Subject: Tender for classroom walking robots, 400 a year

Hello,

I buy teaching material for our city's education department. Our after-school technology clubs want a small six-legged walking robot, made of PVC and walking sideways like a crab. Pupils of twelve and over will build it themselves from finished pieces, with hand tools, glue and a soldering iron. We will tender for 400 a year, and every club must get the same thing.

The children should see how the movement works, so please keep it in view. There is nothing to program: one switch starts it and stops it. Switched off, it should stay standing where it is. We want real steps, with each foot rising at least 10 mm relative to the body, and a walking speed of at least 80 mm/s on a smooth desk. Our desks are not all level, so allow for a 3 degree tilt in any direction.

The clubs already have cells and chargers. The cell is a 3.7 V, 0.2 Ah lithium pouch, 31.5 x 18 x 4.5 mm, with leads and a two-pole JST PH plug. It must unplug and come out for charging without tools. One charge should give half an hour of walking, and the robot should draw no more than 0.75 W at its rated load.

At every moment of its step the robot must stay within 110 mm along its walk, 70 mm across it and 70 mm in height, because it shares a narrow track with others. It should weigh no more than 40 g. It will only be used indoors.

Children will hold it by a leg while it runs. That must not damage it. They must also be able to free a stiff leg joint, or tighten a loose one, with simple hand tools.

Please tell us plainly which of these points you can show by calculation and which still need a trial.

Kind regards,
Technology clubs, Education Department

The designer's answer:

**Twelve motors or one crank**

Six legs that step and lift could each have two small servos. Even at 2 g apiece, twelve weigh 24 g. With the 4.7 g cell that leaves 11 g of the 40 g for frame, legs, screws and electronics, and they would need a program. So one motor turns one crankshaft, and everything else is linkage that the pupils can watch.

I measure x along the walk, y backwards from the front plate's face, and z up from the crank's axis.

A leg swung directly on a crank pin rises by only twice the throw, so a 10 mm lift would take a 5 mm throw. I use a six-bar leg instead. An arm runs from the crank pin, hangs on an inner rocker 11 mm out, and carries the leg at 29 mm. An outer rocker steers the leg's top. With a throw of 3.5 mm the inner edge of the sole moves between about 24.6 and 10 mm below the crank's axis, a lift of over 14 mm.

The front and rear pairs share one crank angle, and the middle pair lies half a turn away. While the outer legs carry, first one side and then the other sweeps back about 15 mm. One turn is therefore worth up to 60 mm, before slip.

**What the crank must turn**

The robot comes to about 34 g, or 0.33 N. On the steepest part of the step the body rises some 5 mm per radian, which takes about 1.7 N mm. A foot slipping at friction 0.5 and 12 mm per radian adds 2 N mm. I plan for 4 N mm.

The motor is a bought M20 can of 10 x 8 mm section, with 1.7 mN m per ampere and 0.045 A at no load. A worm (30:1) and a spur pair (4:1) make 120:1, and I take 39% efficiency. At 0.2 A the crank gets (0.2 - 0.045) x 1.7 x 120 x 0.39 = 12 N mm, three times the need. At 0.1 A, with 7.9 ohm in motor and fuse, it turns at about 136 rpm. Spur gears alone would need three stages of 5:1. The worm also holds the legs when the power is off: its thread rises at 5.7 degrees, so friction above about 0.1 locks it.

**Where the motor goes**

The plates stand 24 mm apart, with the middle legs between them. The middle throw and its webs take 12.5 mm, and a thrust collar stands inside each plate. That leaves under 3 mm on each side, and no motor fits. It therefore stands upright behind the rear legs, in a case on three 8 mm standoffs. The rear arms and their screw heads reach 7.8 mm from the plate, so the standoffs can't be shorter.

This moves the centre of mass back, to about y = 19.5 by my estimate. For nearly a third of each turn the two middle feet carry the robot alone, and their legs stand at y = 10.9 and 15.1. I give both a 12 mm toe that points backwards. The toe tips then average y = 25, which leaves 5.5 mm, and play in the pivots takes about 1.5 mm of that.

**A child holds a leg**

A stall gives about 37 N mm on a fresh cell. At the worst angle I estimate 24 N in a rocker. The furthest rocker swings 7.9 mm outside its plate, so its pin bears 190 N mm. In 1.2 mm wire that is 1,120 MPa. In 1.0 mm wire it would be 1,930 MPa, above the 1,900 MPa of spring-hard 301 stainless.

The crankshaft is 1 mm wire of the same grade, and I estimate 1,500 MPa in it. At 0.8 mm the stress would nearly double. A resettable fuse that trips at 0.4 A ends the stall, which draws 3.7 / 7.9 = 0.47 A at the cell's nominal voltage. Below 0.4 x 7.9 = 3.2 V a stall may not trip it, so the motor's heating there has still to be worked out.

The crank's webs can't be square. With 2 mm bend radii, two right-angle bends need 4 mm of a 3.5 mm web. At 55 degrees, 2.2 mm of straight remains between bends, and plates and arms can be threaded over the wire. Each outer web then needs 4.53 mm between plate and arm, and I give it 4.6.

The rear crank pin ends in a radial slot in the output wheel. The slot takes up half a millimetre between the two axes, so the crankshaft needs no coupling and no third bearing.

**Keeping thin links upright**

A 1 mm rocker with 0.1 mm of play on its pin could lean by almost 6 degrees. Each rocker is therefore cemented on a length of rigid PVC tube, 4.1 to 8.3 mm long for the outer legs, and the shortest leans by 1.4 degrees. The middle legs' tubes reach nearly from plate to plate. Soft TPU tube, pushed on the pin ends, retains those of the outer legs.

The eighteen pivots between links are M2 screws with a locking patch. The nut is run down until it touches and turned back a quarter, which gives 0.1 mm, and it can be reset later.

**Making 400 sets**

At this volume I don't want a mould for each shape. Plates, arms and rockers are drilled and routed from 1 mm PVC in one set-up, because the pitch of their holes sets the gait. PVC gives off hydrogen chloride under a laser, so that is ruled out. Legs, bridge, tie and head are cut with steel-rule dies and bent hot over forms. Where hole positions matter, they are drilled after bending.

The gear case is milled from ABS, and the PA6 output wheel is turned, milled and hobbed. Worm, idler, axles, motor, switch and socket are bought. The motor's seat and the axle holes come from different set-ups, and the idler's straight teeth lie skew in the worm's thread, so the worm mesh gets 0.1 mm of extra centre distance. It is still the mesh that I expect to bind first, and the tolerance between the two set-ups must be worked out before any case is milled.

**The head and its wiring**

The cell lies crosswise in a PVC sleeve on the bridge, pressed down by foam. It projects 5.75 mm on each side, so fingers can slide it out. Switch and socket sit on the stay above it. The stay runs back and down to become the gear case's lid. The plug stands 3.5 mm behind the cap. That this is enough for fingertips isn't shown, though a nail helps. No lead crosses a moving joint.

**Building and mending it**

The six legs are built on the bench. The middle ones go on the crankshaft first, then collars and plates, then tie, bridge and standoffs. The front and rear legs follow, and four pins slide through everything. Head, drive, wiring and cell come last. A front leg comes off when its front retainers are pulled, its two pins drawn forwards out of the rear ones and its arm threaded off the crank's nose, the left leg before the right. The same pins carry the middle and rear legs of that side, which must be held in line meanwhile. The rear and middle legs are boxed in by drive and plates, and have to be mended in place.

**Against the brief**

- Length along the walk: met, about 92 mm at the widest moment, when a corner leg and the opposite middle leg both reach 46 mm.
- Width across it: met, 63 mm from front toe to gear case.
- Height: met, 62 mm.
- Mass: met by estimate at 34 g, of which the cell is 4.7 g and the motor 4 g. To be weighed.
- Foot lift: met, 14 mm.
- Speed: to be tested. The ceiling is 60 mm x 136 rpm = 136 mm/s, and I expect about 100.
- Power: met at the cell's nominal voltage, 3.7 V x 0.2 A = 0.74 W, but missed on a fresh cell at 4.2 V, where the same load takes 0.84 W. The rated load must come down from 12 to 10 N mm, which takes 0.17 A and 0.72 W at 4.2 V. The model is still rated at 12.
- Running time: met by calculation, 0.2 Ah at 0.2 A less a margin, about 50 minutes.
- Cell: met for sliding out by hand; pulling the plug with small fingers is to be tested.
- Standing when off: to be tested, because grease may bring the worm's friction close to the 0.1 that it needs. If the legs creep, a thicker worm with a flatter thread has to go in, and the gear case must be changed to fit it.
- Tilt of 3 degrees: to be tested. With 4 mm of margin and the mass about 36 mm up, it tips backwards at about 6 degrees.
- Held leg: to be tested. A motor stall stays within the wire's strength, but it takes an arm to 164 N mm / 3.9 mm³ = 42 MPa, near PVC's yield. A hand that forces a leg much harder can bend the crankshaft. Both stay open: the arm must be made wider than 5 mm at its rocker hole, and the crankshaft's stress under a child's pull calculated. The motor's heating in a stall below 3.2 V is open too.
- Movement in view, one switch, no program: met.
- Hand assembly: to be tested with a club.
- Resetting joints: met for the twelve screwed pivots on the legs, to be tested for the six at the inner rockers, whose screw heads face a plate or the drive, and missed for those on the pins and the crankshaft, which run in plain bores and can't be tightened. Before release these eighteen need bearings that can be tightened, or the buyer's agreement that they may stay as they are. The model still has the plain bores.

The left middle toe passes the rear left leg with about 3 mm, and play can use 2 mm of it. That is the price of the long toes, and I will watch it in the first trial. If they touch, the toe must be shortened and the balance worked out again.

design.py (build123d, millimetres) builds the pieces and their assembly, and ends with product, the parts list, where each made piece names the folder of its shop programs. Its other words: bodies: what moves as one, the first standing still; joins: how the copies of a body hold; joints: a tree, each at 0 in the pose drawn; holds_by: the pair that keeps a setting, or hand, or load; stops: copies that meet at the end of a range; loops: pins that close a linkage; couples: gears, screws, belts and cables; cables: drawn only; order: each copy with the way it comes from, and how far; show: about six seconds of the product at work; along: threaded on before the wire is fixed; yearly: how many are made in a year; spec: the ratings, loads, sizes and flows of such a product; drives: what moves each axis; balances: it walks, flies, swims or balances. Part 1 of 2:

FILE: design.py
"""PVC crab: a six-legged walker. One bent-wire crankshaft works three pairs of six-bar legs, and the crab walks sideways.

Chassis coordinates: the origin lies on the crank's axis in the face of the front plate; x is the way it walks, y runs to the back.
"""

import math
from collections import namedtuple

from build123d import *


# Stock and holes
SHEET = 1
BEND_R = 1
PIN_D, PIN_HOLE, PIN_PROUD, PIN_POINT = 1.2, 1.3, 1.1, 0.4
CRANK_WIRE, CRANK_HOLE = 1, 1.2
TUBE_D, TUBE_GRIP, RETAINER = 3, 0.1, 3
HUB_HOLE = 3.05
SCREW_D, SCREW_PITCH, SCREW_L, SCREW_HOLE, HEAD_D, HEAD_H = 2, 0.4, 5, 2.1, 3.8, 0.8
SCREW_TIP, CROSS_TOP, CROSS_ROOT, CROSS_DEPTH, CROSS_W = 0.2, 2.4, 0.6, 1.2, 0.5
CLEAR_HOLE, WIDE_HOLE = 2.2, 2.4
NUT_AF, NUT_H, NUT_CONE, NUT_RUN = 4, 1.6, 1, 4.2
WASHER_D, WASHER_BORE, WASHER_T = 5, 2.2, 0.3
END_PLAY, CHAMFER = 0.1, 0.3
LAYER = SHEET + WASHER_T + END_PLAY

# Chassis
PLATE_W, PLATE_TOP, PLATE_BOTTOM, PLATE_GAP = 35, 14, -11, 24
DEPTH = PLATE_GAP + 2 * SHEET
PIN_Z, INNER_X, OUTER_X = 11.8, 6.3, 15.3
TOP_SCREW_Z, TIE_SCREW_X, TIE_SCREW_Z = 11, 3.7, -6
TIE_W, TIE_TOP = 13, -3  # the strap behind the two low screws
BRIDGE_W, BRIDGE_TOP, BRIDGE_FOOT = 8, 22, 8
YOKE_W, YOKE_HOLE = 17.6, 1.4
FLOAT = 0.25  # at each end of a hub between the plates

# Linkage
THROW, CRANK_NOSE = 3.5, 2.5
WEB_ANGLE, CRANK_BEND_R = 55, 2
CRANK_TIP = 0.2  # lead-in for threading the arms
PIN_SPARE = 0.5  # straight wire beside the arms
CRANK_ANGLE = 110  # front and rear pins, from +x over the top; the middle pin lies opposite
ARM_INNER, ARM_LENGTH = 11, 29
INNER_ROCKER, OUTER_ROCKER, LEG_HOLES = 10.5, 12, 8.3
LINK_W, WIDE_W, LINK_END, CLIP = 5, 5.5, 2.5, 1.2
ARM_GAP = 4.6
LEG_DROP, KNEE_DROP, KNEE_R, SPLAY = 24, 8, 15, 29
TOE = 3.5
MIDDLE_TOE = 12

# Head
HEAD_W = 20
SLEEVE_NOSE, SLEEVE_BACK, SLEEVE_H, FACE_SLOPE, SEAM_Y, SEAM_GAP = -3, 21.5, 8.5, 50, 12, 0.4
SLEEVE_TOP = BRIDGE_TOP + SLEEVE_H
EYE_D, EYE_BORE, EYE_T, EYE_X, EYE_RISE = 8, 3, 0.8, 4.3, 5.5
CELL_L, CELL_W, CELL_T, CELL_R, CELL_Y = 31.5, 18, 4.5, 1.5, 10.8
BOARD_L, TAPE_L, POUCH_R = 5, 1, 1
SEAL_L, SEAL_T, SEAL_RAMP, FOLD_T = 1.2, 1.5, 1.5, 0.8  # the pouch's sealed end, between its two folded edges
PAD_L, PAD_W, PAD_T = 16, 10, 3  # foam under the sleeve's roof, which the cell squeezes by a third
SEAT_FRONT, SEAT_BACK = 4.2, 16.5
SEAT_TOP = SLEEVE_TOP + SHEET
STAY_W = 7
CAP_FRONT, CAP_KNEE, CAP_BACK, CAP_DROOP, CAP_R, CAP_CORNER = 5, 8, 16, 20, 4, 0.8
BAY_H, BAY_BACK, TAG_L = 4.5, 15.5, 3
SWITCH_X, SWITCH_L, SWITCH_D, SWITCH_PITCH = -4, 8.6, 5.5, 2.5
KNOB_W, KNOB_L, KNOB_TRAVEL, SWITCH_TAG_W, SWITCH_TAG_T = 1.5, 3, 2, 0.8, 0.4
SOCKET_W, SOCKET_D, SOCKET_PITCH, SOCKET_WALL, POST, POST_L = 5.9, 6, 2, 0.5, 0.5, 8  # JST B2B-PH-K
PLUG_W, PLUG_IN, PLUG_OUT, PLUG_GRIP, KEY_W = 5.8, 4.85, 2, 0.05, 1.2  # JST PHR-2, as high as its socket
SOCKET_X, SOCKET_BACK = 7, 17.5

# Motor: size M20, with a 1 mm shaft
CAN_D, CAN_T, CAN_CORNER, CAN_L, END_CAP = 10, 8, 1.6, 13.5, 1.5
VENT_D, VENT_X, VENT_Z, VENT_PITCH = 0.8, 2.2, 10, 2
BOSS_D, BOSS_H, SHAFT_D, SHAFT_L = 3.6, 0.5, 1, 6
MOTOR_TAG_X, MOTOR_TAG_H, TAG_W, TAG_T = 2.8, 2.2, 1.5, 0.3
BEAD_D, BEAD_L, BEAD_LEAD, BEAD_Z = 1.8, 3, 0.4, 1.5  # the capacitor across the brushes
FUSE_D, FUSE_T, FUSE_PITCH, FUSE_LEAD, FUSE_DROP, FUSE_RISE = 5.5, 2, 5, 0.5, 4, 0.7  # lies against the can
LEAD_D = 1

# Reducer: worm 30:1, spur pair 4:1
MODULE, PRESSURE_ANGLE, BACKLASH, MESH_PLAY = 0.3, 20, 0.04, 0.05
WORM_D, WORM_L, WORM_BORE, WORM_Z = 3, 6, 0.98, 2  # pitch diameter; one start, right-handed
WORM_PLAY = 0.1  # on the centre distance: the idler's straight teeth lie skew in the worm's thread, and need more than the spur pair
IDLER_TEETH, PINION_TEETH, WHEEL_TEETH, PINION_SHIFT = 30, 10, 40, 0.3
IDLER_W, WHEEL_W, GEAR_PLAY, IDLER_ANGLE = 1.5, 2.5, 0.15, 155
AXLE_D, STUB_D, AXLE_L, AXLE_FIT = 1, 1.5, 10, 0.05  # ISO 2338 pins, bonded in the case; the gears run on them with the same play
NAVE_D, NAVE_GAP, SLOT_W, SLOT_PLAY, SLOT_DEPTH = 8, 0.5, 1.15, 0.5, 2.7  # the rear crank pin ends in a radial slot of the output wheel
CASE_WALL, CASE_T, CASE_TOP, CASE_R, CASE_BEVEL = 1.3, 11, 14, 1, 2.5
MOTOR_Z = 9
MOTOR_DEPTH, CAN_GRIP, WORM_ROOM, TIP_ROOM = 5.7, 0.05, 4.2, 0.3
FLANGE_T, BODY_T, CORE_T, EAR_R, HEAD_ROOM = 1.5, 4, 9, 2.5, 1
MOUNT_X, MOUNT_Z, EAR_Z = 11, -7, 14.3
STANDOFF_L, STUD_L, STANDOFF_THREAD, CASE_SCREW_L = 8, 5, 6.2, 8
WINDOW, WINDOW_R = 9, 4  # the stay's opening for the output wheel's nave

ARM_NEAR = ARM_GAP + SHEET / 2
ARM_PAIR = LAYER + SHEET
STAY_Y = DEPTH + STANDOFF_L
CASE_Y = STAY_Y + SHEET
NAVE_Y = DEPTH + ARM_GAP + ARM_PAIR + NAVE_GAP
NAVE_L = CASE_Y + GEAR_PLAY - NAVE_Y
CELL_Z = BRIDGE_TOP + SHEET
MOTOR_TOP = MOTOR_Z + CAN_L + END_CAP
MOTOR_Y = CASE_Y + MOTOR_DEPTH
SPUR_CENTRES = MODULE * (PINION_TEETH + WHEEL_TEETH) / 2 + MESH_PLAY
IDLER_X, IDLER_Z = SPUR_CENTRES * math.cos(math.radians(IDLER_ANGLE)), SPUR_CENTRES * math.sin(math.radians(IDLER_ANGLE))
MOTOR_X = IDLER_X + (MODULE * IDLER_TEETH + WORM_D) / 2 + WORM_PLAY
WORM_LEAD = math.pi * MODULE
PINION_W = MOTOR_DEPTH - IDLER_W / 2 - GEAR_PLAY
WHEEL_TIP_R = MODULE * (WHEEL_TEETH / 2 + 1 - PINION_SHIFT)
STAY_FOOT = EAR_Z + EAR_R

# The gear case, seen from the front. Its pockets: (x, z, radius, depth). Its four steps: a depth, and the circles (x, z, radius) that the outline runs round anticlockwise
POCKETS = [(0, 0, WHEEL_TIP_R + TIP_ROOM, WHEEL_W + 2 * GEAR_PLAY), (IDLER_X, IDLER_Z, MODULE * (IDLER_TEETH / 2 + 1) + TIP_ROOM, PINION_W + IDLER_W + 2 * GEAR_PLAY)]
WHEEL_LOBE, IDLER_LOBE = ((x, z, r + CASE_WALL) for x, z, r, depth in POCKETS)
SEAT_HALF = CAN_D / 2 + CASE_WALL
SEAT_LOBES = [(MOTOR_X + side * (SEAT_HALF - CASE_R), z, CASE_R) for side, z in (
    (1, MOTOR_Z - CASE_WALL + CASE_R), (1, CASE_TOP - CASE_R), (-1, CASE_TOP - CASE_R), (-1, MOTOR_Z - CASE_WALL + CASE_R))]
EARS = [(-MOUNT_X, EAR_Z), (-MOUNT_X, MOUNT_Z), (MOUNT_X, MOUNT_Z)]
CASE_STEPS = [(CASE_T, SEAT_LOBES),
              (CORE_T, [(0, 0, EAR_R), *SEAT_LOBES[:3], IDLER_LOBE]),
              (BODY_T, [WHEEL_LOBE, *SEAT_LOBES[1:3], IDLER_LOBE]),
              (FLANGE_T, [*((x, z, EAR_R) for x, z in EARS), SEAT_LOBES[1]])]
# The seat's two right corners are bevelled, the front one to clear the inner pin: the ends of each bevel, seen along the motor's axis
BEVELS = [((SEAT_HALF - CASE_BEVEL, face), (SEAT_HALF + CASE_BEVEL, face + inward * 2 * CASE_BEVEL)) for face, inward in ((-MOTOR_DEPTH, 1), (CASE_T - MOTOR_DEPTH, -1))]
AXLES = [(0, 0, STUB_D), (IDLER_X, IDLER_Z, AXLE_D)]

# Centre lines of the bent strips, seen from the side: (y, z) of each end, and (y, z, inside radius) of each corner
HALF = SHEET / 2
SOLE = HALF - LEG_DROP
ANKLE = (LEG_DROP - HALF - KNEE_DROP) * math.tan(math.radians(SPLAY))
SPLAYED_LEG = [(0, LEG_HOLES + LINK_END), (0, -KNEE_DROP, KNEE_R), (-ANKLE, SOLE, BEND_R), (-ANKLE - TOE, SOLE)]
MIDDLE_LEG = [(0, LEG_HOLES + LINK_END), (0, SOLE, BEND_R), (-MIDDLE_TOE, SOLE)]
INSIDE = (SHEET + HALF, DEPTH - SHEET - HALF)
BRIDGE = [(INSIDE[0], BRIDGE_FOOT), *((y, BRIDGE_TOP - HALF, BEND_R) for y in INSIDE), (INSIDE[1], BRIDGE_FOOT)]
TIE = [(INSIDE[0], TIE_TOP), *((y, PLATE_BOTTOM + HALF, BEND_R) for y in INSIDE), (INSIDE[1], TIE_TOP)]
BROW = SLEEVE_NOSE + (SLEEVE_H - SHEET) / math.tan(math.radians(FACE_SLOPE))
SLEEVE = [(SEAM_Y - SEAM_GAP / 2, SLEEVE_H - HALF), (BROW, SLEEVE_H - HALF, BEND_R), (SLEEVE_NOSE, HALF, BEND_R),
          (SLEEVE_BACK - HALF, HALF, BEND_R), (SLEEVE_BACK - HALF, SLEEVE_H - HALF, BEND_R), (SEAM_Y + SEAM_GAP / 2, SLEEVE_H - HALF)]
STAY = [(SEAT_FRONT, SEAT_TOP - HALF), (STAY_Y + HALF, SEAT_TOP - HALF, BEND_R), (STAY_Y + HALF, STAY_FOOT)]
CAP = [(CAP_BACK, HALF), (CAP_KNEE, HALF, CAP_R), (CAP_FRONT, HALF - (CAP_KNEE - CAP_FRONT) * math.tan(math.radians(CAP_DROOP)))]

# The stay's tail widens to the gear case's lid: (x, z) of each corner, with its radius if it has one
LID_X, LID_BOTTOM = MOUNT_X + EAR_R, MOUNT_Z - EAR_R
LID = [(-STAY_W / 2, STAY_FOOT), (-LID_X, STAY_FOOT, EAR_R), (-LID_X, LID_BOTTOM, EAR_R), (LID_X, LID_BOTTOM, CASE_R), (LID_X, -WINDOW / 2, CASE_R),
       (-WINDOW / 2, -WINDOW / 2, WINDOW_R), (-WINDOW / 2, WINDOW / 2, WINDOW_R), (STAY_W / 2, WINDOW / 2, CASE_R), (STAY_W / 2, STAY_FOOT)]

# The crankshaft's corners, from its nose to the end of the rear pin: (y, height over the axis)
WEB_RUN = THROW / math.tan(math.radians(WEB_ANGLE))
SETBACK = CRANK_BEND_R * math.tan(math.radians(WEB_ANGLE / 2))
WEB_NEAR = (ARM_GAP - WEB_RUN) / 2
FRONT_PIN, MIDDLE_PIN = -ARM_GAP - ARM_PAIR - PIN_SPARE - SETBACK, ARM_PAIR / 2 + PIN_SPARE + SETBACK
CRANK = [(FRONT_PIN - WEB_RUN - SETBACK - CRANK_NOSE, 0), (FRONT_PIN - WEB_RUN, 0), (FRONT_PIN, THROW), (-WEB_NEAR - WEB_RUN, THROW), (-WEB_NEAR, 0),
         (DEPTH / 2 - MIDDLE_PIN - WEB_RUN, 0), (DEPTH / 2 - MIDDLE_PIN, -THROW), (DEPTH / 2 + MIDDLE_PIN, -THROW), (DEPTH / 2 + MIDDLE_PIN + WEB_RUN, 0),
         (DEPTH + WEB_NEAR, 0), (DEPTH + WEB_NEAR + WEB_RUN, THROW), (NAVE_Y + SLOT_DEPTH - SLOT_PLAY, THROW)]

# Holes of the flat pieces: (x, y, diameter)
TIE_SCREWS = [(side * TIE_SCREW_X, TIE_SCREW_Z) for side in (-1, 1)]
STANDOFFS = [(0, TOP_SCREW_Z), *EARS[1:]]
FRONT_PLATE_HOLES = [(0, 0, CRANK_HOLE), *((side * x, PIN_Z, PIN_HOLE) for side in (-1, 1) for x in (INNER_X, OUTER_X)),
                     *((x, z, CLEAR_HOLE) for x, z in (STANDOFFS[0], *TIE_SCREWS))]
REAR_PLATE_HOLES = [*FRONT_PLATE_HOLES, *((x, z, CLEAR_HOLE) for x, z in STANDOFFS[1:])]
ARM_HOLES = [(0, 0, CRANK_HOLE), (ARM_INNER, 0, SCREW_HOLE), (ARM_LENGTH, 0, SCREW_HOLE)]
INNER_ROCKER_HOLES = [(0, 0, HUB_HOLE), (INNER_ROCKER, 0, SCREW_HOLE)]
OUTER_ROCKER_HOLES = [(0, 0, HUB_HOLE), (OUTER_ROCKER, 0, SCREW_HOLE)]
STAY_HOLES = [(IDLER_X, IDLER_Z, AXLE_D + AXLE_FIT), *((x, z, WIDE_HOLE) for x, z in (*STANDOFFS, EARS[0], (-INNER_X, PIN_Z)))]

# Hubs and pins. A short hub reaches from its plate to its rocker's outer face, a long one from plate to plate or to the bridge's foot
HUBS = [ARM_GAP + SHEET - END_PLAY + k * LAYER for k in range(-1, 3)]
LONG_HUBS = [PLATE_GAP - 2 * FLOAT, PLATE_GAP - SHEET - 2 * FLOAT]
PIN_END = END_PLAY + RETAINER + PIN_PROUD
PIN_L = DEPTH + 2 * (ARM_GAP + SHEET + PIN_END) + LAYER

ON_FLOOR = (Align.CENTER, Align.CENTER, Align.MIN)
HANGING = (Align.CENTER, Align.CENTER, Align.MAX)
BEHIND = (Align.CENTER, Align.MIN, Align.MIN)


def side_view(corners):
    """The edge of a bent strip, in the YZ plane."""
    with BuildSketch(Plane.YZ) as sketch:
        with BuildLine() as centre:
            Polyline(*(c[:2] for c in corners))
            for y, z, radius in corners[1:-1]:
                fillet(centre.vertices().sort_by_distance((y, z, 0))[0], radius + HALF)
        trace(line_width=SHEET)
    return sketch.sketch


def link(width, holes):
    """A flat strip along x with clipped corners; its first hole is the origin."""
    length = holes[-1][0]
    with BuildPart() as part:
        with BuildSketch() as outline:
            with Locations((length / 2, 0)):
                Rectangle(length + 2 * LINK_END, width)
            chamfer(outline.vertices(), CLIP)
        extrude(amount=SHEET)
        for x, y, d in holes:
            with Locations((x, y, SHEET)):
                Hole(d / 2)
    return part.part


def leg(corners):
    """A bent strip that hangs along -z, its toe toward -y; the lower screw hole is the origin."""
    profile = side_view(corners)
    with BuildPart() as part:
        extrude(profile, WIDE_W / 2, both=True)
        chamfer(part.edges().filter_by(Axis.Y).group_by(Axis.Z)[-1], CLIP)
        with BuildSketch(Plane.XZ):
            with Locations((0, 0), (0, LEG_HOLES)):
                Circle(SCREW_HOLE / 2)
        extrude(amount=SHEET, both=True, mode=Mode.SUBTRACT)
    return part.part


def ring(outside, bore, length):
    with BuildPart() as part:
        with BuildSketch():
            Circle(outside / 2)
            Circle(bore / 2, mode=Mode.SUBTRACT)
        extrude(amount=length)
    return part.part


def plate(holes):
    with BuildPart() as part:
        with BuildSketch():
            with Locations((0, (PLATE_TOP + PLATE_BOTTOM) / 2)):
                Rectangle(PLATE_W, PLATE_TOP - PLATE_BOTTOM)
        extrude(amount=SHEET)
        for x, y, d in holes:
            with Locations((x, y, SHEET)):
                Hole(d / 2)
    return part.part


def tangents(lobes):
    """The straight runs of an outline that goes anticlockwise round circles (x, y, radius)."""
    runs = []
    for (xa, ya, ra), (xb, yb, rb) in zip(lobes, [*lobes[1:], lobes[0]]):
        out = math.atan2(yb - ya, xb - xa) - math.acos((ra - rb) / math.hypot(xb - xa, yb - ya))
        runs.append([(x + r * math.cos(out), y + r * math.sin(out)) for x, y, r in ((xa, ya, ra), (xb, yb, rb))])
    return runs


def lobed(lobes):
    runs = tangents(lobes)
    with BuildSketch() as sketch:
        with BuildLine():
            for (start, end), (following, _) in zip(runs, [*runs[1:], runs[0]]):
                TangentArc(end, following, tangent=Line(start, end) % 1)
        make_face()
    return sketch.sketch


def spur_gear(teeth, shift):
    """An involute outline with a tooth on +x; each flank is one arc."""
    pressure = math.radians(PRESSURE_ANGLE)
    pitch = MODULE * teeth / 2
    base, root, tip = pitch * math.cos(pressure), pitch + MODULE * (shift - 1.25), pitch + MODULE * (shift + 1)
    half = (MODULE * (math.pi / 2 + 2 * shift * math.tan(pressure)) - BACKLASH) / (2 * pitch) + math.tan(pressure) - pressure

    def flank(radius, side):
        roll = math.acos(min(base / radius, 1))
        angle = side * (half - math.tan(roll) + roll)
        return radius * math.cos(angle), radius * math.sin(angle)

    low = max(base, root)
    with BuildSketch() as tooth:
        with BuildLine():
            for side in (-1, 1):
                ThreePointArc(*(flank(r, side) for r in (low, (low + tip) / 2, tip)))
            Line(flank(tip, -1), flank(tip, 1))
            Polyline(flank(low, -1), flank(root - MODULE, -1), flank(root - MODULE, 1), flank(low, 1))
        make_face()
    with BuildSketch() as sketch:
        Circle(root)
        with PolarLocations(0, teeth):
            add(tooth.sketch)
    return sketch.sketch


def can_section(grip=0):
    """The motor's flat-sided section, or that of a seat which is so much tighter."""
    with BuildSketch() as sketch:
        Circle((CAN_D - grip) / 2)
        Rectangle(CAN_D, CAN_T - grip, mode=Mode.INTERSECT)
        fillet([v for v in sketch.vertices() if abs(v.Y) > CAN_CORNER], CAN_CORNER - grip / 2)
    return sketch.sketch


def make_front_plate():
    return plate(FRONT_PLATE_HOLES)


def make_rear_plate():
    return plate(REAR_PLATE_HOLES)


def make_arm():
    return link(LINK_W, ARM_HOLES)


def make_inner_rocker():
    return link(WIDE_W, INNER_ROCKER_HOLES)


def make_outer_rocker():
    return link(LINK_W, OUTER_ROCKER_HOLES)


def make_splayed_leg():
    return leg(SPLAYED_LEG)


def make_middle_leg():
    return leg(MIDDLE_LEG)


def make_bridge():
    """Spans the plates at the top and carries the head; its rear foot is a yoke on the inner pins."""
    profile = side_view(BRIDGE)
    with BuildPart() as part:
        extrude(profile, BRIDGE_W / 2, both=True)
        with BuildSketch(Plane.XZ.offset(SHEET - DEPTH)):
            with Locations((0, (BRIDGE_FOOT + PLATE_TOP) / 2)):
                Rectangle(YOKE_W, PLATE_TOP - BRIDGE_FOOT)
        extrude(amount=SHEET)
        with BuildSketch(Plane.XZ):
            with Locations((0, TOP_SCREW_Z)):
                Circle(CLEAR_HOLE / 2)
            with Locations((-INNER_X, PIN_Z), (INNER_X, PIN_Z)):
                Circle(YOKE_HOLE / 2)
        extrude(amount=-DEPTH, mode=Mode.SUBTRACT)
    return part.part


def make_tie():
    """Spans the plates under the middle throw and keeps them square."""
    profile = side_view(TIE)
    with BuildPart() as part:
        extrude(profile, TIE_W / 2, both=True)
        with BuildSketch(Plane.XZ):
            with Locations(*TIE_SCREWS):
                Circle(CLEAR_HOLE / 2)
        extrude(amount=-DEPTH, mode=Mode.SUBTRACT)
    return part.part


def make_sleeve():
    """Wraps the cell; its sloping front is the face, and its seam lies under the stay's seat."""
    profile = side_view(SLEEVE)
    with BuildPart() as part:
        extrude(profile, HEAD_W / 2, both=True)
    return part.part


def make_stay():
    """A seat for switch and socket; its tail lies on the standoffs, and is the gear case's lid."""
    profile = side_view(STAY)
    with BuildPart() as part:
        extrude(profile, HEAD_W / 2, both=True)
        with Locations((-(HEAD_W + STAY_W) / 2, SEAT_BACK, 0), ((HEAD_W + STAY_W) / 2, SEAT_BACK, 0)):
            Box(HEAD_W, CASE_Y, SEAT_TOP, align=BEHIND, mode=Mode.SUBTRACT)
        with BuildSketch(Plane.XZ.offset(-CASE_Y)) as lid:
            Polygon(*(corner[:2] for corner in LID), align=None)
            for x, z, radius in LID[1:-1]:
                fillet(lid.vertices().sort_by_distance((x, z, 0))[0], radius)
            for x, z, d in STAY_HOLES:
                with Locations((x, z)):
                    Circle(d / 2, mode=Mode.SUBTRACT)
        extrude(amount=SHEET)
    return part.part


def make_cap():
    profile = side_view(CAP)
    with BuildPart() as part:
        extrude(profile, HEAD_W / 2, both=True)
        across = part.edges().filter_by(GeomType.LINE).filter_by(lambda e: abs(e.length - SHEET) < 0.01).group_by(Axis.Y)
        fillet(across[0] + across[-1], CAP_CORNER)
    return part.part


def make_crankshaft():
    """Spring wire along y; the front and rear throws point to +z, the middle one to -z."""
    with BuildPart() as part:
        with BuildLine(Plane.YZ) as path:
            FilletPolyline(*CRANK, radius=CRANK_BEND_R)
        with BuildSketch(Plane.XZ.offset(-CRANK[0][0])):
            Circle(CRANK_WIRE / 2)
        sweep(path=path.line)
        chamfer(part.faces().filter_by(Plane.XZ).edges(), CRANK_TIP)
    return part.part


def make_pin():
    with BuildPart() as part:
        Cylinder(PIN_D / 2, PIN_L, align=ON_FLOOR)
        chamfer(part.edges().filter_by(GeomType.CIRCLE), PIN_POINT)
    return part.part


def make_retainer():
    return ring(TUBE_D, PIN_D - TUBE_GRIP, RETAINER)


def make_crank_collar():
    """Grips a journal inside its plate and takes the crankshaft's thrust, so that no bend runs into a hole"""
    return ring(TUBE_D, CRANK_WIRE - TUBE_GRIP, RETAINER)


def make_hub_a():
    return ring(TUBE_D, PIN_HOLE, HUBS[0])


def make_hub_b():
    return ring(TUBE_D, PIN_HOLE, HUBS[1])


def make_hub_c():
    return ring(TUBE_D, PIN_HOLE, HUBS[2])


def make_hub_d():
    return ring(TUBE_D, PIN_HOLE, HUBS[3])


def make_long_hub_a():
    return ring(TUBE_D, PIN_HOLE, LONG_HUBS[0])


def make_long_hub_b():
    return ring(TUBE_D, PIN_HOLE, LONG_HUBS[1])


def make_gear_case():
    """Its open face lies at z = 0 and its back toward -z; the motor is pressed in from +y, the output wheel turns about z."""
    outlines, seat = [(depth, lobed(lobes)) for depth, lobes in CASE_STEPS], can_section(CAN_GRIP)
    floor = Plane((MOTOR_X, MOTOR_Z, -MOTOR_DEPTH), x_dir=(1, 0, 0), z_dir=(0, 1, 0))
    with BuildPart() as part:
        for depth, outline in outlines:
            extrude(outline, depth, dir=(0, 0, -1))
        for x, y, radius, depth in POCKETS:
            with Locations((x, y, 0)):
                Cylinder(radius, depth, align=HANGING, mode=Mode.SUBTRACT)
        with BuildSketch(floor):
            add(seat)
            for start, end in BEVELS:
                Polygon(start, (end[0], start[1]), end, align=None)
        extrude(amount=CAN_L, mode=Mode.SUBTRACT)
        with Locations(floor):
            Cylinder(WORM_ROOM / 2, MOTOR_Z - WORM_Z + TIP_ROOM, align=HANGING, mode=Mode.SUBTRACT)
        with Locations((0, TOP_SCREW_Z, 0)):
            Cylinder(WORM_ROOM / 2, HEAD_ROOM, align=HANGING, mode=Mode.SUBTRACT)
        for x, y, d in AXLES:
            with Locations((x, y, 0)):
                Hole((d + AXLE_FIT) / 2)
        with Locations(*EARS):
            Hole(WIDE_HOLE / 2)
    return part.part


def make_output_wheel():
    """The slot in its nave drives the rear crank pin, and lets the wheel's axis lie half a millimetre off the crank's."""
    teeth = spur_gear(WHEEL_TEETH, -PINION_SHIFT)
    with BuildPart() as part:
        extrude(teeth, WHEEL_W, dir=(0, 0, -1))
        Cylinder(NAVE_D / 2, NAVE_L, align=ON_FLOOR)
        with BuildSketch(Plane.XY.offset(NAVE_L)):
            SlotCenterPoint((THROW, 0), (THROW + SLOT_PLAY, 0), SLOT_W)
        extrude(amount=-SLOT_DEPTH, mode=Mode.SUBTRACT)
        with Locations((0, 0, NAVE_L)):
            Hole((STUB_D + AXLE_FIT) / 2)
    return part.part


# Bought parts

def cross_screw(length):
    """M2 thin-head screw with a cross recess."""
    with BuildPart() as part:
        Cylinder(HEAD_D / 2, HEAD_H, align=ON_FLOOR)
        fillet(part.edges().group_by(Axis.Z)[-1], HEAD_H / 2)
        Cylinder(SCREW_D / 2, length, align=HANGING)
        chamfer(part.edges().group_by(Axis.Z)[0], SCREW_TIP)
        for plane in (Plane.XZ, Plane.YZ):
            with BuildSketch(plane):
                root = HEAD_H - CROSS_DEPTH
                Polygon((-CROSS_TOP / 2, HEAD_H), (-CROSS_ROOT / 2, root), (CROSS_ROOT / 2, root), (CROSS_TOP / 2, HEAD_H), align=None)
            extrude(amount=CROSS_W / 2, both=True, mode=Mode.SUBTRACT)
    return part.part


def make_screw():
    return cross_screw(SCREW_L)


def make_case_screw():
    return cross_screw(CASE_SCREW_L)


def make_nut():
    with BuildPart() as part:
        with BuildSketch():
            RegularPolygon(NUT_AF / 2, 6, major_radius=False)
            Circle(SCREW_D / 2, mode=Mode.SUBTRACT)
        extrude(amount=NUT_H)
        with BuildSketch(Plane.XZ):
            Polygon((0, 0), (NUT_AF / 2, 0), (NUT_AF / 2 + NUT_CONE, NUT_H / 2), (NUT_AF / 2, NUT_H), (0, NUT_H), align=None)
        revolve(axis=Axis.Z, mode=Mode.INTERSECT)
    return part.part


def make_standoff():
    with BuildPart() as part:
        with BuildSketch():
            RegularPolygon(NUT_AF / 2, 6, major_radius=False, rotation=30)
        extrude(amount=STANDOFF_L)
        Cylinder(SCREW_D / 2, STUD_L, align=HANGING)
        chamfer(part.edges().group_by(Axis.Z)[0], SCREW_TIP)
        with Locations((0, 0, STANDOFF_L)):
            Hole(SCREW_D / 2, STANDOFF_THREAD)
    return part.part


def make_washer():
    return ring(WASHER_D, WASHER_BORE, WASHER_T)


def make_eye():
    return ring(EYE_D, EYE_BORE, EYE_T)


def dowel(d):
    with BuildPart() as part:
        Cylinder(d / 2, AXLE_L, align=ON_FLOOR)
        chamfer(part.edges().filter_by(GeomType.CIRCLE), d / 10)
    return part.part


def make_wheel_axle():
    return dowel(STUB_D)


def make_idler_axle():
    return dowel(AXLE_D)


def make_idler():
    """A double gear: the pinion's face lies at z = 0, the worm's wheel behind it."""
    pinion, wheel = spur_gear(PINION_TEETH, PINION_SHIFT), spur_gear(IDLER_TEETH, 0)
    with BuildPart() as part:
        extrude(pinion, PINION_W, dir=(0, 0, -1))
        with BuildSketch(Plane.XY.offset(-PINION_W)):
            add(wheel)
        extrude(amount=-IDLER_W)
        Hole((AXLE_D + AXLE_FIT) / 2)
    return part.part


def make_worm():
    """Its groove crosses +x at z = 0, and at each lead from there."""
    slope = math.tan(math.radians(PRESSURE_ANGLE))
    root, rim = [(WORM_D / 2 + rise, WORM_LEAD / 4 + rise * slope) for rise in (-1.25 * MODULE, 1.25 * MODULE)]
    with BuildPart() as groove:
        with BuildLine():
            Helix(WORM_LEAD, WORM_LEAD, WORM_D / 2)
        with BuildSketch(Plane.XZ):
            Polygon((root[0], -root[1]), (rim[0], -rim[1]), rim, root, align=None)
        sweep(is_frenet=True)
    with BuildPart() as part:
        Cylinder(WORM_D / 2 + MODULE, WORM_L, rotation=(0, 0, 90), align=ON_FLOOR)
        for turn in range(-1, math.ceil(WORM_L / WORM_LEAD) + 1):
            with Locations((0, 0, turn * WORM_LEAD)):
                add(groove.part, mode=Mode.SUBTRACT)
        Cylinder(WORM_BORE / 2, WORM_L, align=ON_FLOOR, mode=Mode.SUBTRACT)
    return part.part


def make_motor_can():
    section = can_section()
    with BuildPart() as part:
        extrude(section, CAN_L)
        chamfer(part.edges().group_by(Axis.Z)[0], CHAMFER)
        Cylinder(BOSS_D / 2, BOSS_H, align=HANGING)
        Cylinder((SHAFT_D + AXLE_FIT) / 2, SHAFT_L, mode=Mode.SUBTRACT)
        with BuildSketch(Plane.XZ.offset(CAN_T / 2)):
            with Locations((VENT_X, VENT_Z - VENT_PITCH / 2), (VENT_X, VENT_Z + VENT_PITCH / 2)):
                Circle(VENT_D / 2)
        extrude(amount=-BOSS_H, mode=Mode.SUBTRACT)
    return part.part


def make_motor_shaft():
    """From the can's face at z = 0; the rotor inside is undrawn."""
    with BuildPart() as part:
        Cylinder(SHAFT_D / 2, SHAFT_L, align=HANGING)
        Cylinder(SHAFT_D / 2, SHAFT_L / 2 - END_PLAY, align=ON_FLOOR)
        chamfer(part.edges().group_by(Axis.Z)[0], END_PLAY)
    return part.part


def make_motor_end():
    section = can_section()
    with BuildPart() as part:
        extrude(section, END_CAP)
        Cylinder(BOSS_D / 2, END_CAP + BOSS_H, align=ON_FLOOR)
    return part.part


def make_fuse():
    """A disc on the x axis with two upright leads; the rear one is bent over to the motor's tag."""
    rise, reach = FUSE_DROP + FUSE_RISE, (CAN_D + FUSE_T - TAG_T) / 2 - MOTOR_TAG_X
    with BuildPart() as part:
        Cylinder(FUSE_D / 2, FUSE_T, rotation=(0, 90, 0))
        fillet(part.edges().filter_by(GeomType.CIRCLE), FUSE_LEAD)
        with Locations((0, -FUSE_PITCH / 2, 0)):
            Cylinder(FUSE_LEAD / 2, FUSE_DROP, align=ON_FLOOR)
        with BuildLine() as path:
            FilletPolyline((0, FUSE_PITCH / 2, 0), (0, FUSE_PITCH / 2, rise), (reach / 2, 0, rise), (reach, 0, rise), radius=FUSE_LEAD)
        with BuildSketch():
            with Locations((0, FUSE_PITCH / 2)):
                Circle(FUSE_LEAD / 2)
        sweep(path=path.line)
    return part.part


def make_motor_tag():
    with BuildPart() as part:
        Box(TAG_T, TAG_W, MOTOR_TAG_H, align=ON_FLOOR)
    return part.part


def make_capacitor():
    with BuildPart() as part:
        Cylinder(BEAD_D / 2, BEAD_L)
        fillet(part.edges().filter_by(GeomType.CIRCLE), BEAD_D / 3)
        Cylinder(BEAD_LEAD / 2, 2 * MOTOR_TAG_X - TAG_T)
    return part.part


def make_cell():
    """The pouch, from the protection board's end at x = 0; its far end is pinched to a seam between the folded edges."""
    length = CELL_L - BOARD_L - TAPE_L
    with BuildPart() as part:
        with BuildSketch(Plane.YZ):
            with Locations((0, CELL_T / 2)):
                RectangleRounded(CELL_W, CELL_T, CELL_R)
        extrude(amount=length)
        with BuildSketch(Plane.XZ):
            Polygon((length - SEAL_L - SEAL_RAMP, CELL_T), (length - SEAL_L, SEAL_T), (length, SEAL_T), (length, CELL_T), align=None)
        extrude(amount=CELL_W / 2 - FOLD_T, both=True, mode=Mode.SUBTRACT)
    return part.part


def make_protection_board():
    with BuildPart() as part:
        with BuildSketch(Plane.YZ):
            with Locations((0, CELL_T / 2)):
                RectangleRounded(CELL_W, CELL_T, CELL_R)
        extrude(amount=-BOARD_L)
    return part.part


def make_end_tape():
    with BuildPart() as part:
        with BuildSketch(Plane.YZ):
            with Locations((0, CELL_T / 2)):
                RectangleRounded(CELL_W + TAPE_L, CELL_T, POUCH_R)
        extrude(amount=-TAPE_L)
    return part.part


def make_pad():
    with BuildPart() as part:
        Box(PAD_L, PAD_W, PAD_T, align=HANGING)
    return part.part


def make_switch():
    """Its tags' face lies at y = 0; the knob's slot opens to the back."""
    with BuildPart() as part:
        Box(SWITCH_L, SWITCH_D, BAY_H, align=BEHIND)
        with Locations((0, 0, BAY_H / 2)):
            with GridLocations(SWITCH_PITCH, 0, 3, 1):
                Box(SWITCH_TAG_W, TAG_L, SWITCH_TAG_T, align=(Align.CENTER, Align.MAX, Align.CENTER))
        with Locations((0, SWITCH_D, BAY_H / 2)):
            Box(KNOB_W + KNOB_TRAVEL, SWITCH_D, KNOB_W + END_PLAY, mode=Mode.SUBTRACT)
    return part.part


def make_knob():
    with BuildPart() as part:
        Box(KNOB_W, SWITCH_D / 2 + KNOB_L, KNOB_W, align=(Align.CENTER, Align.MIN, Align.CENTER))
    return part.part


def make_socket():
    with BuildPart() as part:
        Box(SOCKET_W, SOCKET_D, BAY_H, align=BEHIND)
        with Locations((0, SOCKET_D - PLUG_IN, SOCKET_WALL)):
            Box(SOCKET_W - 2 * SOCKET_WALL, PLUG_IN, BAY_H - 2 * SOCKET_WALL, align=BEHIND, mode=Mode.SUBTRACT)
            Box(KEY_W + END_PLAY, PLUG_IN, BAY_H, align=BEHIND, mode=Mode.SUBTRACT)
        with Locations((0, 0, BAY_H / 2)):
            with GridLocations(SOCKET_PITCH, 0, 2, 1):
                Box(POST, SOCKET_D, POST, align=(Align.CENTER, Align.MIN, Align.CENTER), mode=Mode.SUBTRACT)
    return part.part


def make_socket_post():
    with BuildPart() as part:
        Box(POST, POST_L, POST, align=(Align.CENTER, Align.MIN, Align.CENTER))
    return part.part


def make_plug():
    """Its nose lies at y = 0, its flange behind the socket's mouth."""
    with BuildPart() as part:
        Box(SOCKET_W - 2 * SOCKET_WALL + PLUG_GRIP, PLUG_IN, BAY_H - 2 * SOCKET_WALL, align=(Align.CENTER, Align.MIN, Align.CENTER))
        Box(KEY_W, PLUG_IN, BAY_H / 2 - END_PLAY, align=BEHIND)
        with Locations((0, PLUG_IN, 0)):
            Box(PLUG_W, PLUG_OUT, BAY_H, align=(Align.CENTER, Align.MIN, Align.CENTER))
        with GridLocations(SOCKET_PITCH, 0, 2, 1):
            Box(POST, PLUG_IN, POST, align=(Align.CENTER, Align.MIN, Align.CENTER), mode=Mode.SUBTRACT)
    return part.part



Limb = namedtuple("Limb", "name side y to_rocker to_leg crank inner knuckle hip top outer")


def meet(p, a, q, b, hand):
    """The point in the XZ plane that lies a from p and b from q."""
    span = (q - p).length
    along = (q - p) / span
    run = (a * a - b * b + span * span) / (2 * span)
    return p + along * run + Vector(-along.Z, 0, along.X) * hand * math.sqrt(a * a - run * run)


def limb(name, side, y, to_rocker, to_leg, angle):
    """One leg's pivots. y: the middle of its arm; to_rocker, to_leg: the way along y from the arm to the inner rocker, and to the leg."""
    crank = Vector(THROW * math.cos(math.radians(angle)), y, THROW * math.sin(math.radians(angle)))
    inner, outer = Vector(side * INNER_X, y, PIN_Z), Vector(side * OUTER_X, y, PIN_Z)
    knuckle = meet(crank, ARM_INNER, inner, INNER_ROCKER, -side)
    hip = crank + (knuckle - crank) * (ARM_LENGTH / ARM_INNER)
    top = meet(outer, OUTER_ROCKER, hip, LEG_HOLES, side)
    return Limb(name, side, y, Vector(0, to_rocker, 0), Vector(0, to_leg, 0), crank, inner, knuckle, hip, top, outer)


LIMBS = [limb("front left", -1, -ARM_NEAR - LAYER, -1, 1, CRANK_ANGLE),
         limb("front right", 1, -ARM_NEAR, -1, 1, CRANK_ANGLE),
         limb("middle left", -1, (DEPTH + LAYER) / 2, -1, 1, CRANK_ANGLE + 180),
         limb("middle right", 1, (DEPTH - LAYER) / 2, 1, -1, CRANK_ANGLE + 180),
         limb("rear left", -1, DEPTH + ARM_NEAR, -1, -1, CRANK_ANGLE),
         limb("rear right", 1, DEPTH + ARM_NEAR + LAYER, -1, -1, CRANK_ANGLE)]
OUTER_LIMBS, MIDDLE_LIMBS = LIMBS[:2] + LIMBS[4:], LIMBS[2:4]


def sole(k):
    """The inner edge of a splayed foot, on which it stands."""
    down = (k.hip - k.top).normalized()
    return k.hip + down * LEG_DROP + Vector(down.Z, 0, -down.X) * k.side * WIDE_W / 2


X, Y, Z = Vector(1, 0, 0), Vector(0, 1, 0), Vector(0, 0, 1)
RIDE = Z * -min(sole(k).Z for k in OUTER_LIMBS)
THROW_WAY = X.rotate(Axis.Y, -CRANK_ANGLE)


def place(at, z=Z, x=X):
    """A place in chassis coordinates, with the piece's z and x axes."""
    return Plane(origin=RIDE + Vector(at), x_dir=x, z_dir=z).location


def point(*at):
    return list(RIDE + Vector(*at))


def way(*along):
    return list(Vector(*along).normalized())


def link_place(start, end, shift=Vector()):
    return place(start + shift - Y * HALF, Y, end - start)


def leg_place(k):
    up = (k.top - k.hip).normalized()
    toe = Y if k in MIDDLE_LIMBS else -k.to_leg  # both middle toes point to the back
    return place(k.hip + k.to_leg * LAYER, up, up.cross(toe))


# Each pivot screw: where its head bears, and the way it points
PIVOTS = [(at - along * HALF, along) for k in LIMBS for at, along in ((k.knuckle, k.to_rocker), (k.hip, k.to_leg), (k.top, k.to_leg))]
WASHER_AT = [SHEET + END_PLAY / 2, LAYER + SHEET + END_PLAY / 2]
NUT_AT = WASHER_AT[1] + WASHER_T

# The frame's screws likewise: through both plates, the stay and the gear case's upper ear. Then the face that each nut bears on
FRAME_SCREWS = [*((Vector(x, 0, z), Y) for x, z in (STANDOFFS[0], *TIE_SCREWS)), *((Vector(x, DEPTH, z), -Y) for x, z in TIE_SCREWS),
                (Vector(0, CASE_Y, TOP_SCREW_Z), -Y), (Vector(-MOUNT_X, CASE_Y + FLANGE_T, EAR_Z), -Y)]
FRAME_NUTS = [*((at + along * 2 * SHEET, along) for at, along in FRAME_SCREWS[:5]), (Vector(0, DEPTH - 2 * SHEET, TOP_SCREW_Z), -Y),
              *((Vector(x, DEPTH - SHEET, z), -Y) for x, z in STANDOFFS[1:]), (Vector(-MOUNT_X, STAY_Y, EAR_Z), -Y)]

# Each pin: its front point. Each hub: its rocker's body, its front end and its length
Hub = namedtuple("Hub", "body at length")


def hub(k, kind):
    at = k.inner + k.to_rocker * LAYER if kind == "inner" else k.outer
    if k in MIDDLE_LIMBS:
        start, length = SHEET + FLOAT, LONG_HUBS[kind == "inner"]
    else:
        start, end = (at.Y - HALF, -END_PLAY) if at.Y < 0 else (DEPTH + END_PLAY, at.Y + HALF)
        length = end - start
    return Hub(f"{k.name} {kind} rocker", Vector(at.X, start, PIN_Z), round(length, 1))


ROCKER_HUBS = [hub(k, kind) for k in LIMBS for kind in ("inner", "outer")]
PINS = [h.at - Y * PIN_END for h in ROCKER_HUBS[:4]]
RETAINERS = [at + Y * along for at in PINS for along in (PIN_PROUD, PIN_L - PIN_PROUD - RETAINER)]


def hubs(length):
    return [h for h in ROCKER_HUBS if h.length == round(length, 1)]

# The gears in mesh: the way that a tooth of the idler points, and the worm's turn about its axis
IDLER_TURN = IDLER_ANGLE - 180 + 180 / PINION_TEETH + (IDLER_ANGLE - CRANK_ANGLE) * WHEEL_TEETH / PINION_TEETH
WORM_TURN = 180 - 360 * (IDLER_Z + math.radians(IDLER_TURN) * MODULE * IDLER_TEETH / 2 - WORM_Z) / WORM_LEAD
FUSE_AT = Vector(MOTOR_X - (CAN_D + FUSE_T) / 2, MOTOR_Y, MOTOR_TOP - FUSE_DROP)

FACE_UP = Y.rotate(Axis.X, FACE_SLOPE)
FACE_OUT = Z.rotate(Axis.X, FACE_SLOPE)
EYES = [Vector(side * EYE_X, SLEEVE_NOSE, BRIDGE_TOP + HALF) + FACE_UP * EYE_RISE + FACE_OUT * HALF for side in (-1, 1)]
POUCH_X = BOARD_L + TAPE_L - CELL_L / 2
BAY_Z = SEAT_TOP + BAY_H / 2
SWITCH_Y, SOCKET_Y = BAY_BACK - SWITCH_D, SOCKET_BACK - SOCKET_D

if __name__ == "__main__":
    arm, inner_rocker, outer_rocker, splayed_leg, middle_leg = make_arm(), make_inner_rocker(), make_outer_rocker(), make_splayed_leg(), make_middle_leg()
    hub_a, hub_b, hub_c, hub_d, long_hub_a, long_hub_b = make_hub_a(), make_hub_b(), make_hub_c(), make_hub_d(), make_long_hub_a(), make_long_hub_b()
    pin, retainer, crank_collar = make_pin(), make_retainer(), make_crank_collar()
    screw, case_screw, nut, washer, standoff = make_screw(), make_case_screw(), make_nut(), make_washer(), make_standoff()
    eye, motor_tag, socket_post = make_eye(), make_motor_tag(), make_socket_post()
    assembly = Compound(children=[
        place((0, SHEET, 0), -Y) * make_front_plate(),  # Front plate-1
        place((0, DEPTH, 0), -Y) * make_rear_plate(),  # Rear plate-1
        place((0, 0, 0)) * make_bridge(),  # Bridge-1
        place((0, 0, 0)) * make_tie(),  # Tie-1
        *[place(at, -along) * screw for at, along in FRAME_SCREWS],  # Frame screw
        *[place(at, along) * nut for at, along in FRAME_NUTS],  # Frame nut
        *[place((x, DEPTH, z), Y) * standoff for x, z in STANDOFFS],  # Standoff
        *[place(at, Y) * pin for at in PINS],  # Pin
        *[place(at, Y) * retainer for at in RETAINERS],  # Retainer
        *[place(h.at, Y) * hub_a for h in hubs(HUBS[0])],  # Hub A
        *[place(h.at, Y) * hub_b for h in hubs(HUBS[1])],  # Hub B
        *[place(h.at, Y) * hub_c for h in hubs(HUBS[2])],  # Hub C
        *[place(h.at, Y) * hub_d for h in hubs(HUBS[3])],  # Hub D
        *[place(h.at, Y) * long_hub_a for h in hubs(LONG_HUBS[0])],  # Long hub A
        *[place(h.at, Y) * long_hub_b for h in hubs(LONG_HUBS[1])],  # Long hub B
        place((0, 0, 0), THROW_WAY, Y.cross(THROW_WAY)) * make_crankshaft(),  # Crankshaft-1
        *[place((0, y, 0), Y) * crank_collar for y in (SHEET + END_PLAY, DEPTH - SHEET - END_PLAY - RETAINER)],  # Crank collar
        *[link_place(k.crank, k.hip) * arm for k in LIMBS],  # Arm
        *[link_place(k.inner, k.knuckle, k.to_rocker * LAYER) * inner_rocker for k in LIMBS],  # Inner rocker
        *[link_place(k.outer, k.top) * outer_rocker for k in LIMBS],  # Outer rocker
        *[leg_place(k) * splayed_leg for k in OUTER_LIMBS],  # Splayed leg
        *[leg_place(k) * middle_leg for k in MIDDLE_LIMBS],  # Middle leg
        *[place(at, -along) * screw for at, along in PIVOTS],  # Pivot screw
        *[place(at + along * depth, along) * washer for at, along in PIVOTS for depth in WASHER_AT],  # Pivot washer
        *[place(at + along * NUT_AT, along) * nut for at, along in PIVOTS],  # Pivot nut
        place((0, CASE_Y, 0), -Y) * make_gear_case(),  # Gear case-1
        *[place((x, CASE_Y + FLANGE_T, z), Y) * case_screw for x, z in STANDOFFS[1:]],  # Case screw
        place((0, STAY_Y, 0), Y) * make_wheel_axle(),  # Wheel axle-1
        place((IDLER_X, STAY_Y, IDLER_Z), Y) * make_idler_axle(),  # Idler axle-1
        place((0, CASE_Y + GEAR_PLAY, 0), -Y, THROW_WAY) * make_output_wheel(),  # Output wheel-1
        place((IDLER_X, CASE_Y + GEAR_PLAY, IDLER_Z), -Y, X.rotate(Axis.Y, -IDLER_TURN)) * make_idler(),  # Idler-1
        place((MOTOR_X, MOTOR_Y, WORM_Z), Z, X.rotate(Axis.Z, WORM_TURN)) * make_worm(),  # Worm-1
        place((MOTOR_X, MOTOR_Y, MOTOR_Z)) * make_motor_can(),  # Motor can-1
        place((MOTOR_X, MOTOR_Y, MOTOR_Z)) * make_motor_shaft(),  # Motor shaft-1
        place((MOTOR_X, MOTOR_Y, MOTOR_Z + CAN_L)) * make_motor_end(),  # Motor end-1
        *[place((MOTOR_X + side * MOTOR_TAG_X, MOTOR_Y, MOTOR_TOP)) * motor_tag for side in (-1, 1)],  # Motor tag
        place((MOTOR_X, MOTOR_Y, MOTOR_TOP + BEAD_Z), X, Y) * make_capacitor(),  # Capacitor-1
        place(FUSE_AT) * make_fuse(),  # Fuse-1
        place((0, 0, BRIDGE_TOP)) * make_sleeve(),  # Sleeve-1
        *[place(at, FACE_OUT) * eye for at in EYES],  # Eye
        place((0, 0, 0)) * make_stay(),  # Stay-1
        place((POUCH_X, CELL_Y, CELL_Z)) * make_cell(),  # Cell-1
        place((POUCH_X, CELL_Y, CELL_Z)) * make_protection_board(),  # Protection board-1
        place((POUCH_X - BOARD_L, CELL_Y, CELL_Z)) * make_end_tape(),  # End tape-1
        place((0, CELL_Y, SLEEVE_TOP - SHEET)) * make_pad(),  # Pad-1
        place((SWITCH_X, SWITCH_Y, SEAT_TOP)) * make_switch(),  # Switch-1
        place((SWITCH_X - KNOB_TRAVEL / 2, SWITCH_Y + SWITCH_D / 2, BAY_Z)) * make_knob(),  # Knob-1
        place((SOCKET_X, SOCKET_Y, SEAT_TOP)) * make_socket(),  # Socket-1
        *[place((SOCKET_X + side * SOCKET_PITCH / 2, SOCKET_Y - TAG_L, BAY_Z)) * socket_post for side in (-1, 1)],  # Socket post
        place((SOCKET_X, SOCKET_BACK - PLUG_IN, BAY_Z)) * make_plug(),  # Plug-1
        place((0, 0, SEAT_TOP + BAY_H)) * make_cap(),  # Cap-1
    ])


WHITE, TUBE, GREEN = "#f2efe4 plastic", "#d6d68e plastic", "#0f8f72"
# The motor is an FF-M20VA-8Z130 or its like: 5.9 ohm, 1.7 mN m an ampere, 0.045 A with no load. The fuse adds 2 ohm.
# The greased gears pass 39% through 120:1, so the crank gets 4 N mm at 0.1 A and 136 rpm (walking), 12 at 0.2 A and 100 rpm, and 37 stalled on a fresh cell.
MOTOR = "DC motor M20, 10 x 8 x 15, 3.7 V 0.2 A, 18500 rpm"
CELL = "lithium pouch cell 451830, 3.7 V 0.2 Ah, with protection board and thermistor"  # the thermistor is read on that board
SWITCH = "slide switch SPDT, 30 V 1 A"
SOCKET = "JST PH socket, 2 poles, 2 A"
M2_NUT = {"bought": "ISO4032 M2", "finish": "nickel"}
HUB_NAMES = dict(zip(("Hub A", "Hub B", "Hub C", "Hub D", "Long hub A", "Long hub B"), HUBS + LONG_HUBS))


def made(names, material, finish):
    return {name: {"folder": name.lower().replace(" ", "_"), "material": material, "finish": finish} for name in names}


def bought(name, material, finish, grams, **more):
    return {"bought": name, "material": material, "finish": finish, "grams": grams, **more}


def thread(male, start, end):
    return {"male": male, "d": SCREW_D, "pitch": SCREW_PITCH, "from": [0, 0, start], "to": [0, 0, end]}


def m2_screw(length, grams):
    """The patch holds a nut wherever it is set: a pivot's nut is run down until it touches, and turned back a quarter."""
    return bought(f"thin-head cross screw M2x{length} with nylon locking patch", "steel", "nickel", grams, threads=[thread(True, 0, -length)])


def copies(name, numbers):
    return [f"{name}-{n}" for n in numbers]


def leg_copy(k):
    return f"Middle leg-{MIDDLE_LIMBS.index(k) + 1}" if k in MIDDLE_LIMBS else f"Splayed leg-{OUTER_LIMBS.index(k) + 1}"


def pivot_set(p):
    """Screw, inner washer, outer washer and nut of one pivot."""
    return [f"Pivot screw-{p + 1}", *copies("Pivot washer", (2 * p + 1, 2 * p + 2)), f"Pivot nut-{p + 1}"]


HUB_COPIES = {h.body: f"{name}-{n}" for name, length in HUB_NAMES.items() for n, h in enumerate(hubs(length), 1)}


def rocker_set(i, kind):
    """A rocker and its hub."""
    return [f"{kind.capitalize()} rocker-{i + 1}", HUB_COPIES[f"{LIMBS[i].name} {kind} rocker"]]


def put(names, side, travel=6):
    return {"put": [names] if isinstance(names, str) else names, "from": way(side), "travel": travel}


def limb_group(i):
    """One whole leg, built on the bench. Each hub is cemented in its rocker against a stop."""
    k = LIMBS[i]
    knuckle, hip, top = (pivot_set(3 * i + j) for j in range(3))
    (inner, inner_hub), (outer, outer_hub) = rocker_set(i, "inner"), rocker_set(i, "outer")
    return {"group": k.name, "steps": [
        {"put": [f"Arm-{i + 1}"]}, put(knuckle[0], -k.to_rocker), *(put(name, k.to_rocker) for name in (knuckle[1], inner, *knuckle[2:])),
        put(hip[0], -k.to_leg), *(put(name, k.to_leg) for name in (hip[1], leg_copy(k), *hip[2:])),
        *(put(name, -k.to_leg) for name in (top[1], outer, top[0])), *(put(name, k.to_leg) for name in top[2:]),
        put(inner_hub, Y, travel=PLATE_GAP), put(outer_hub, Y, travel=PLATE_GAP)]}


def inner_nuts(numbers, side, *onward):
    """Nuts between the plates, which a flat spanner carries in."""
    return {"put": copies("Frame nut", numbers), "path": [list(move) for move in (side * NUT_RUN, *onward)]}


def threaded(*names):
    return [{"put": [name], "along": "Crankshaft-1"} for name in names]


def hinge(name, on, at, axis=Y, **more):
    return {"name": name, "type": "hinge", "on": on, "moves": name, "at": point(at), "axis": way(axis), **more}


def heading(a, b):
    return -math.degrees(math.atan2(b.Z - a.Z, b.X - a.X))


def link_angles(k):
    """Inner rocker and outer rocker against the chassis, and the leg against its arm."""
    return heading(k.inner, k.knuckle), heading(k.outer, k.top), heading(k.top, k.hip) - heading(k.crank, k.hip)


def limb_joints(k):
    """The four hinges of a leg. The last three have the range that one turn of the crank sweeps."""
    cycle = [link_angles(limb(k.name, k.side, k.y, k.to_rocker.Y, k.to_leg.Y, angle)) for angle in range(0, 360, 2)]
    turns = [[(angle - posed + 180) % 360 - 180 for angle in angles] for posed, angles in zip(link_angles(k), zip(*cycle))]
    inner, outer, hip = ([math.floor(min(t)), math.ceil(max(t))] for t in turns)
    return [hinge(f"{k.name} arm", "crank", k.crank),
            hinge(f"{k.name} inner rocker", "frame", k.inner + k.to_rocker * LAYER, range=inner),
            hinge(f"{k.name} outer rocker", "frame", k.outer, range=outer),
            hinge(f"{k.name} leg", f"{k.name} arm", k.hip + k.to_leg * LAYER, range=hip)]


def lead(colour, start, leaving, *route):
    *between, end, arriving = route
    through = [["frame", point(start), way(leaving)], *(["frame", point(p)] for p in between), ["frame", point(end), way(arriving)]]
    return {"d": LEAD_D, "finish": f"{colour} plastic", "through": through}


CELL_END, CELL_MID, PLUG_END = CELL_Y + CELL_W / 2, CELL_Z + CELL_T / 2, SOCKET_BACK + PLUG_OUT
POST_X = [SOCKET_X + side * SOCKET_PITCH / 2 for side in (-1, 1)]
TAG_Y, POST_Y, TAG_Z = SWITCH_Y - TAG_L + POST, SOCKET_Y - TAG_L + POST, MOTOR_TOP + POST
LANE_X = (SWITCH_X + SWITCH_L / 2 + SOCKET_X - SOCKET_W / 2) / 2  # the gap between switch and socket

product = {
    "name": "PVC crab, six-legged walking robot",
    "yearly": 400,
    "pieces": {
        **made(("Front plate", "Rear plate", "Bridge", "Tie", "Arm", "Inner rocker", "Outer rocker", "Splayed leg", "Middle leg", "Sleeve", "Stay", "Cap"), "PVC", WHITE),
        **made(HUB_NAMES, "PVC", TUBE),
        **made(("Retainer", "Crank collar"), "TPU", TUBE),
        **made(("Pin", "Crankshaft"), "stainless spring steel 301", "stainless steel"),
        **made(("Gear case",), "ABS", "black plastic"),
        **made(("Output wheel",), "PA6", WHITE),
        "Pivot screw": m2_screw(SCREW_L, 0.17), "Frame screw": m2_screw(SCREW_L, 0.17), "Case screw": m2_screw(CASE_SCREW_L, 0.23),
        "Pivot nut": M2_NUT, "Frame nut": M2_NUT,
        "Pivot washer": {"bought": "NYLON M2", "finish": "#e8e8e2 plastic"},
        "Standoff": bought("nylon hexagon standoff M2 x 8, male and female", "PA6", WHITE, 0.12,
                           threads=[thread(True, 0, -STUD_L), thread(False, STANDOFF_L, STANDOFF_L - STANDOFF_THREAD)]),
        "Wheel axle": {"bought": "ISO2338 1.5x10"}, "Idler axle": {"bought": "ISO2338 1x10"},
        "Idler": bought("double spur gear, module 0.3, 30 and 10 teeth, free on 1 mm", "acetal (POM)", "white plastic", 0.17),
        "Worm": bought("worm, module 0.3, one start, 3.6 x 6, tight on 1 mm", "brass", "brass", 0.32),
        "Eye": bought("red fibre washer 3 x 8 x 0.8", "vulcanised fibre", "#d9382e plastic", 0.04),
        "Pad": bought("foam pad 16 x 10 x 3, adhesive on one side", "foam", "white foam", 0.03),
        "Motor can": bought(MOTOR, "steel", "zinc steel", 3.6),
        "Motor shaft": bought(MOTOR, "steel", "stainless steel", 0.06),
        "Motor end": bought(MOTOR, "PA6", "#dcd5b4 plastic", 0.3),
        "Motor tag": bought(MOTOR, "brass", "brass", 0.01),
        "Capacitor": bought("axial ceramic capacitor 100 nF 50 V", "ceramic", "#d8b060 plastic", 0.03),
        "Fuse": bought("resettable PTC fuse, radial, holds 0.2 A, trips at 0.4 A", "epoxy", "#d8b060 plastic", 0.15),
        "Cell": bought(CELL, "aluminium laminate", "aluminium", 4.2),
        "Protection board": bought(CELL, "FR4 in polyimide tape", "#1c2410 plastic", 0.45),
        "End tape": bought(CELL, "PET", "#1238a8 plastic", 0.05),
        "Switch": bought(SWITCH, "steel", "nickel", 0.5),
        "Knob": bought(SWITCH, "acetal (POM)", "black plastic", 0.03),
        "Socket": bought(SOCKET, "PA6", WHITE, 0.1),
        "Socket post": bought(SOCKET, "brass", "nickel", 0.02),
        "Plug": bought("JST PH plug, 2 poles, 2 A", "PA6", WHITE, 0.1),
    },
    "bodies": {
        "frame": ["Front plate-1"],
        "crank": ["Crankshaft-1", *copies("Crank collar", (1, 2))],
        "output wheel": ["Output wheel-1"], "idler": ["Idler-1"], "rotor": ["Motor shaft-1", "Worm-1"],
        "knob": ["Knob-1"],
        # Pivot screws and washers turn freely in both links; each set is listed with the link under its head
        **{f"{k.name} {part}": held for i, k in enumerate(LIMBS) for part, held in (
            ("arm", [f"Arm-{i + 1}", *pivot_set(3 * i), *pivot_set(3 * i + 1)]), ("inner rocker", rocker_set(i, "inner")),
            ("outer rocker", [*rocker_set(i, "outer"), *pivot_set(3 * i + 2)]), ("leg", [leg_copy(k)]))},
    },
    "joins": [
        *([*rocker_set(i, kind), "glue"] for i in range(len(LIMBS)) for kind in ("inner", "outer")),  # PVC solvent cement
        *([f"Retainer-{n + 1}", f"Pin-{n // 2 + 1}", "press"] for n in range(len(RETAINERS))),  # retainers and collars are pushed up to a feeler gauge
        *([collar, "Crankshaft-1", "press"] for collar in copies("Crank collar", (1, 2))),
        ["Motor can-1", "Gear case-1", "press"], ["Worm-1", "Motor shaft-1", "press"],
        *([axle, "Gear case-1", "glue"] for axle in ("Wheel axle-1", "Idler axle-1")),  # epoxy, flush with the back
        *([a, b, "glue"] for a, b in (("Sleeve-1", "Bridge-1"), ("Stay-1", "Sleeve-1"), ("Eye-1", "Sleeve-1"), ("Eye-2", "Sleeve-1"), ("Pad-1", "Sleeve-1"),
                                      ("Switch-1", "Stay-1"), ("Socket-1", "Stay-1"), ("Cap-1", "Switch-1"), ("Cap-1", "Socket-1"))),
        ["Cell-1", "Sleeve-1", "rests"],  # the foam presses it on the sleeve's floor with about 5 N; unplugged, it slides out to the left
        ["Protection board-1", "Cell-1", "solder"], ["End tape-1", "Protection board-1", "glue"],
        *(["Capacitor-1", tag, "solder"] for tag in copies("Motor tag", (1, 2))), ["Fuse-1", "Motor tag-1", "solder"],
        ["Plug-1", "Socket-1", "press"],  # the plug's friction lock, which fingers pull open for charging
    ],
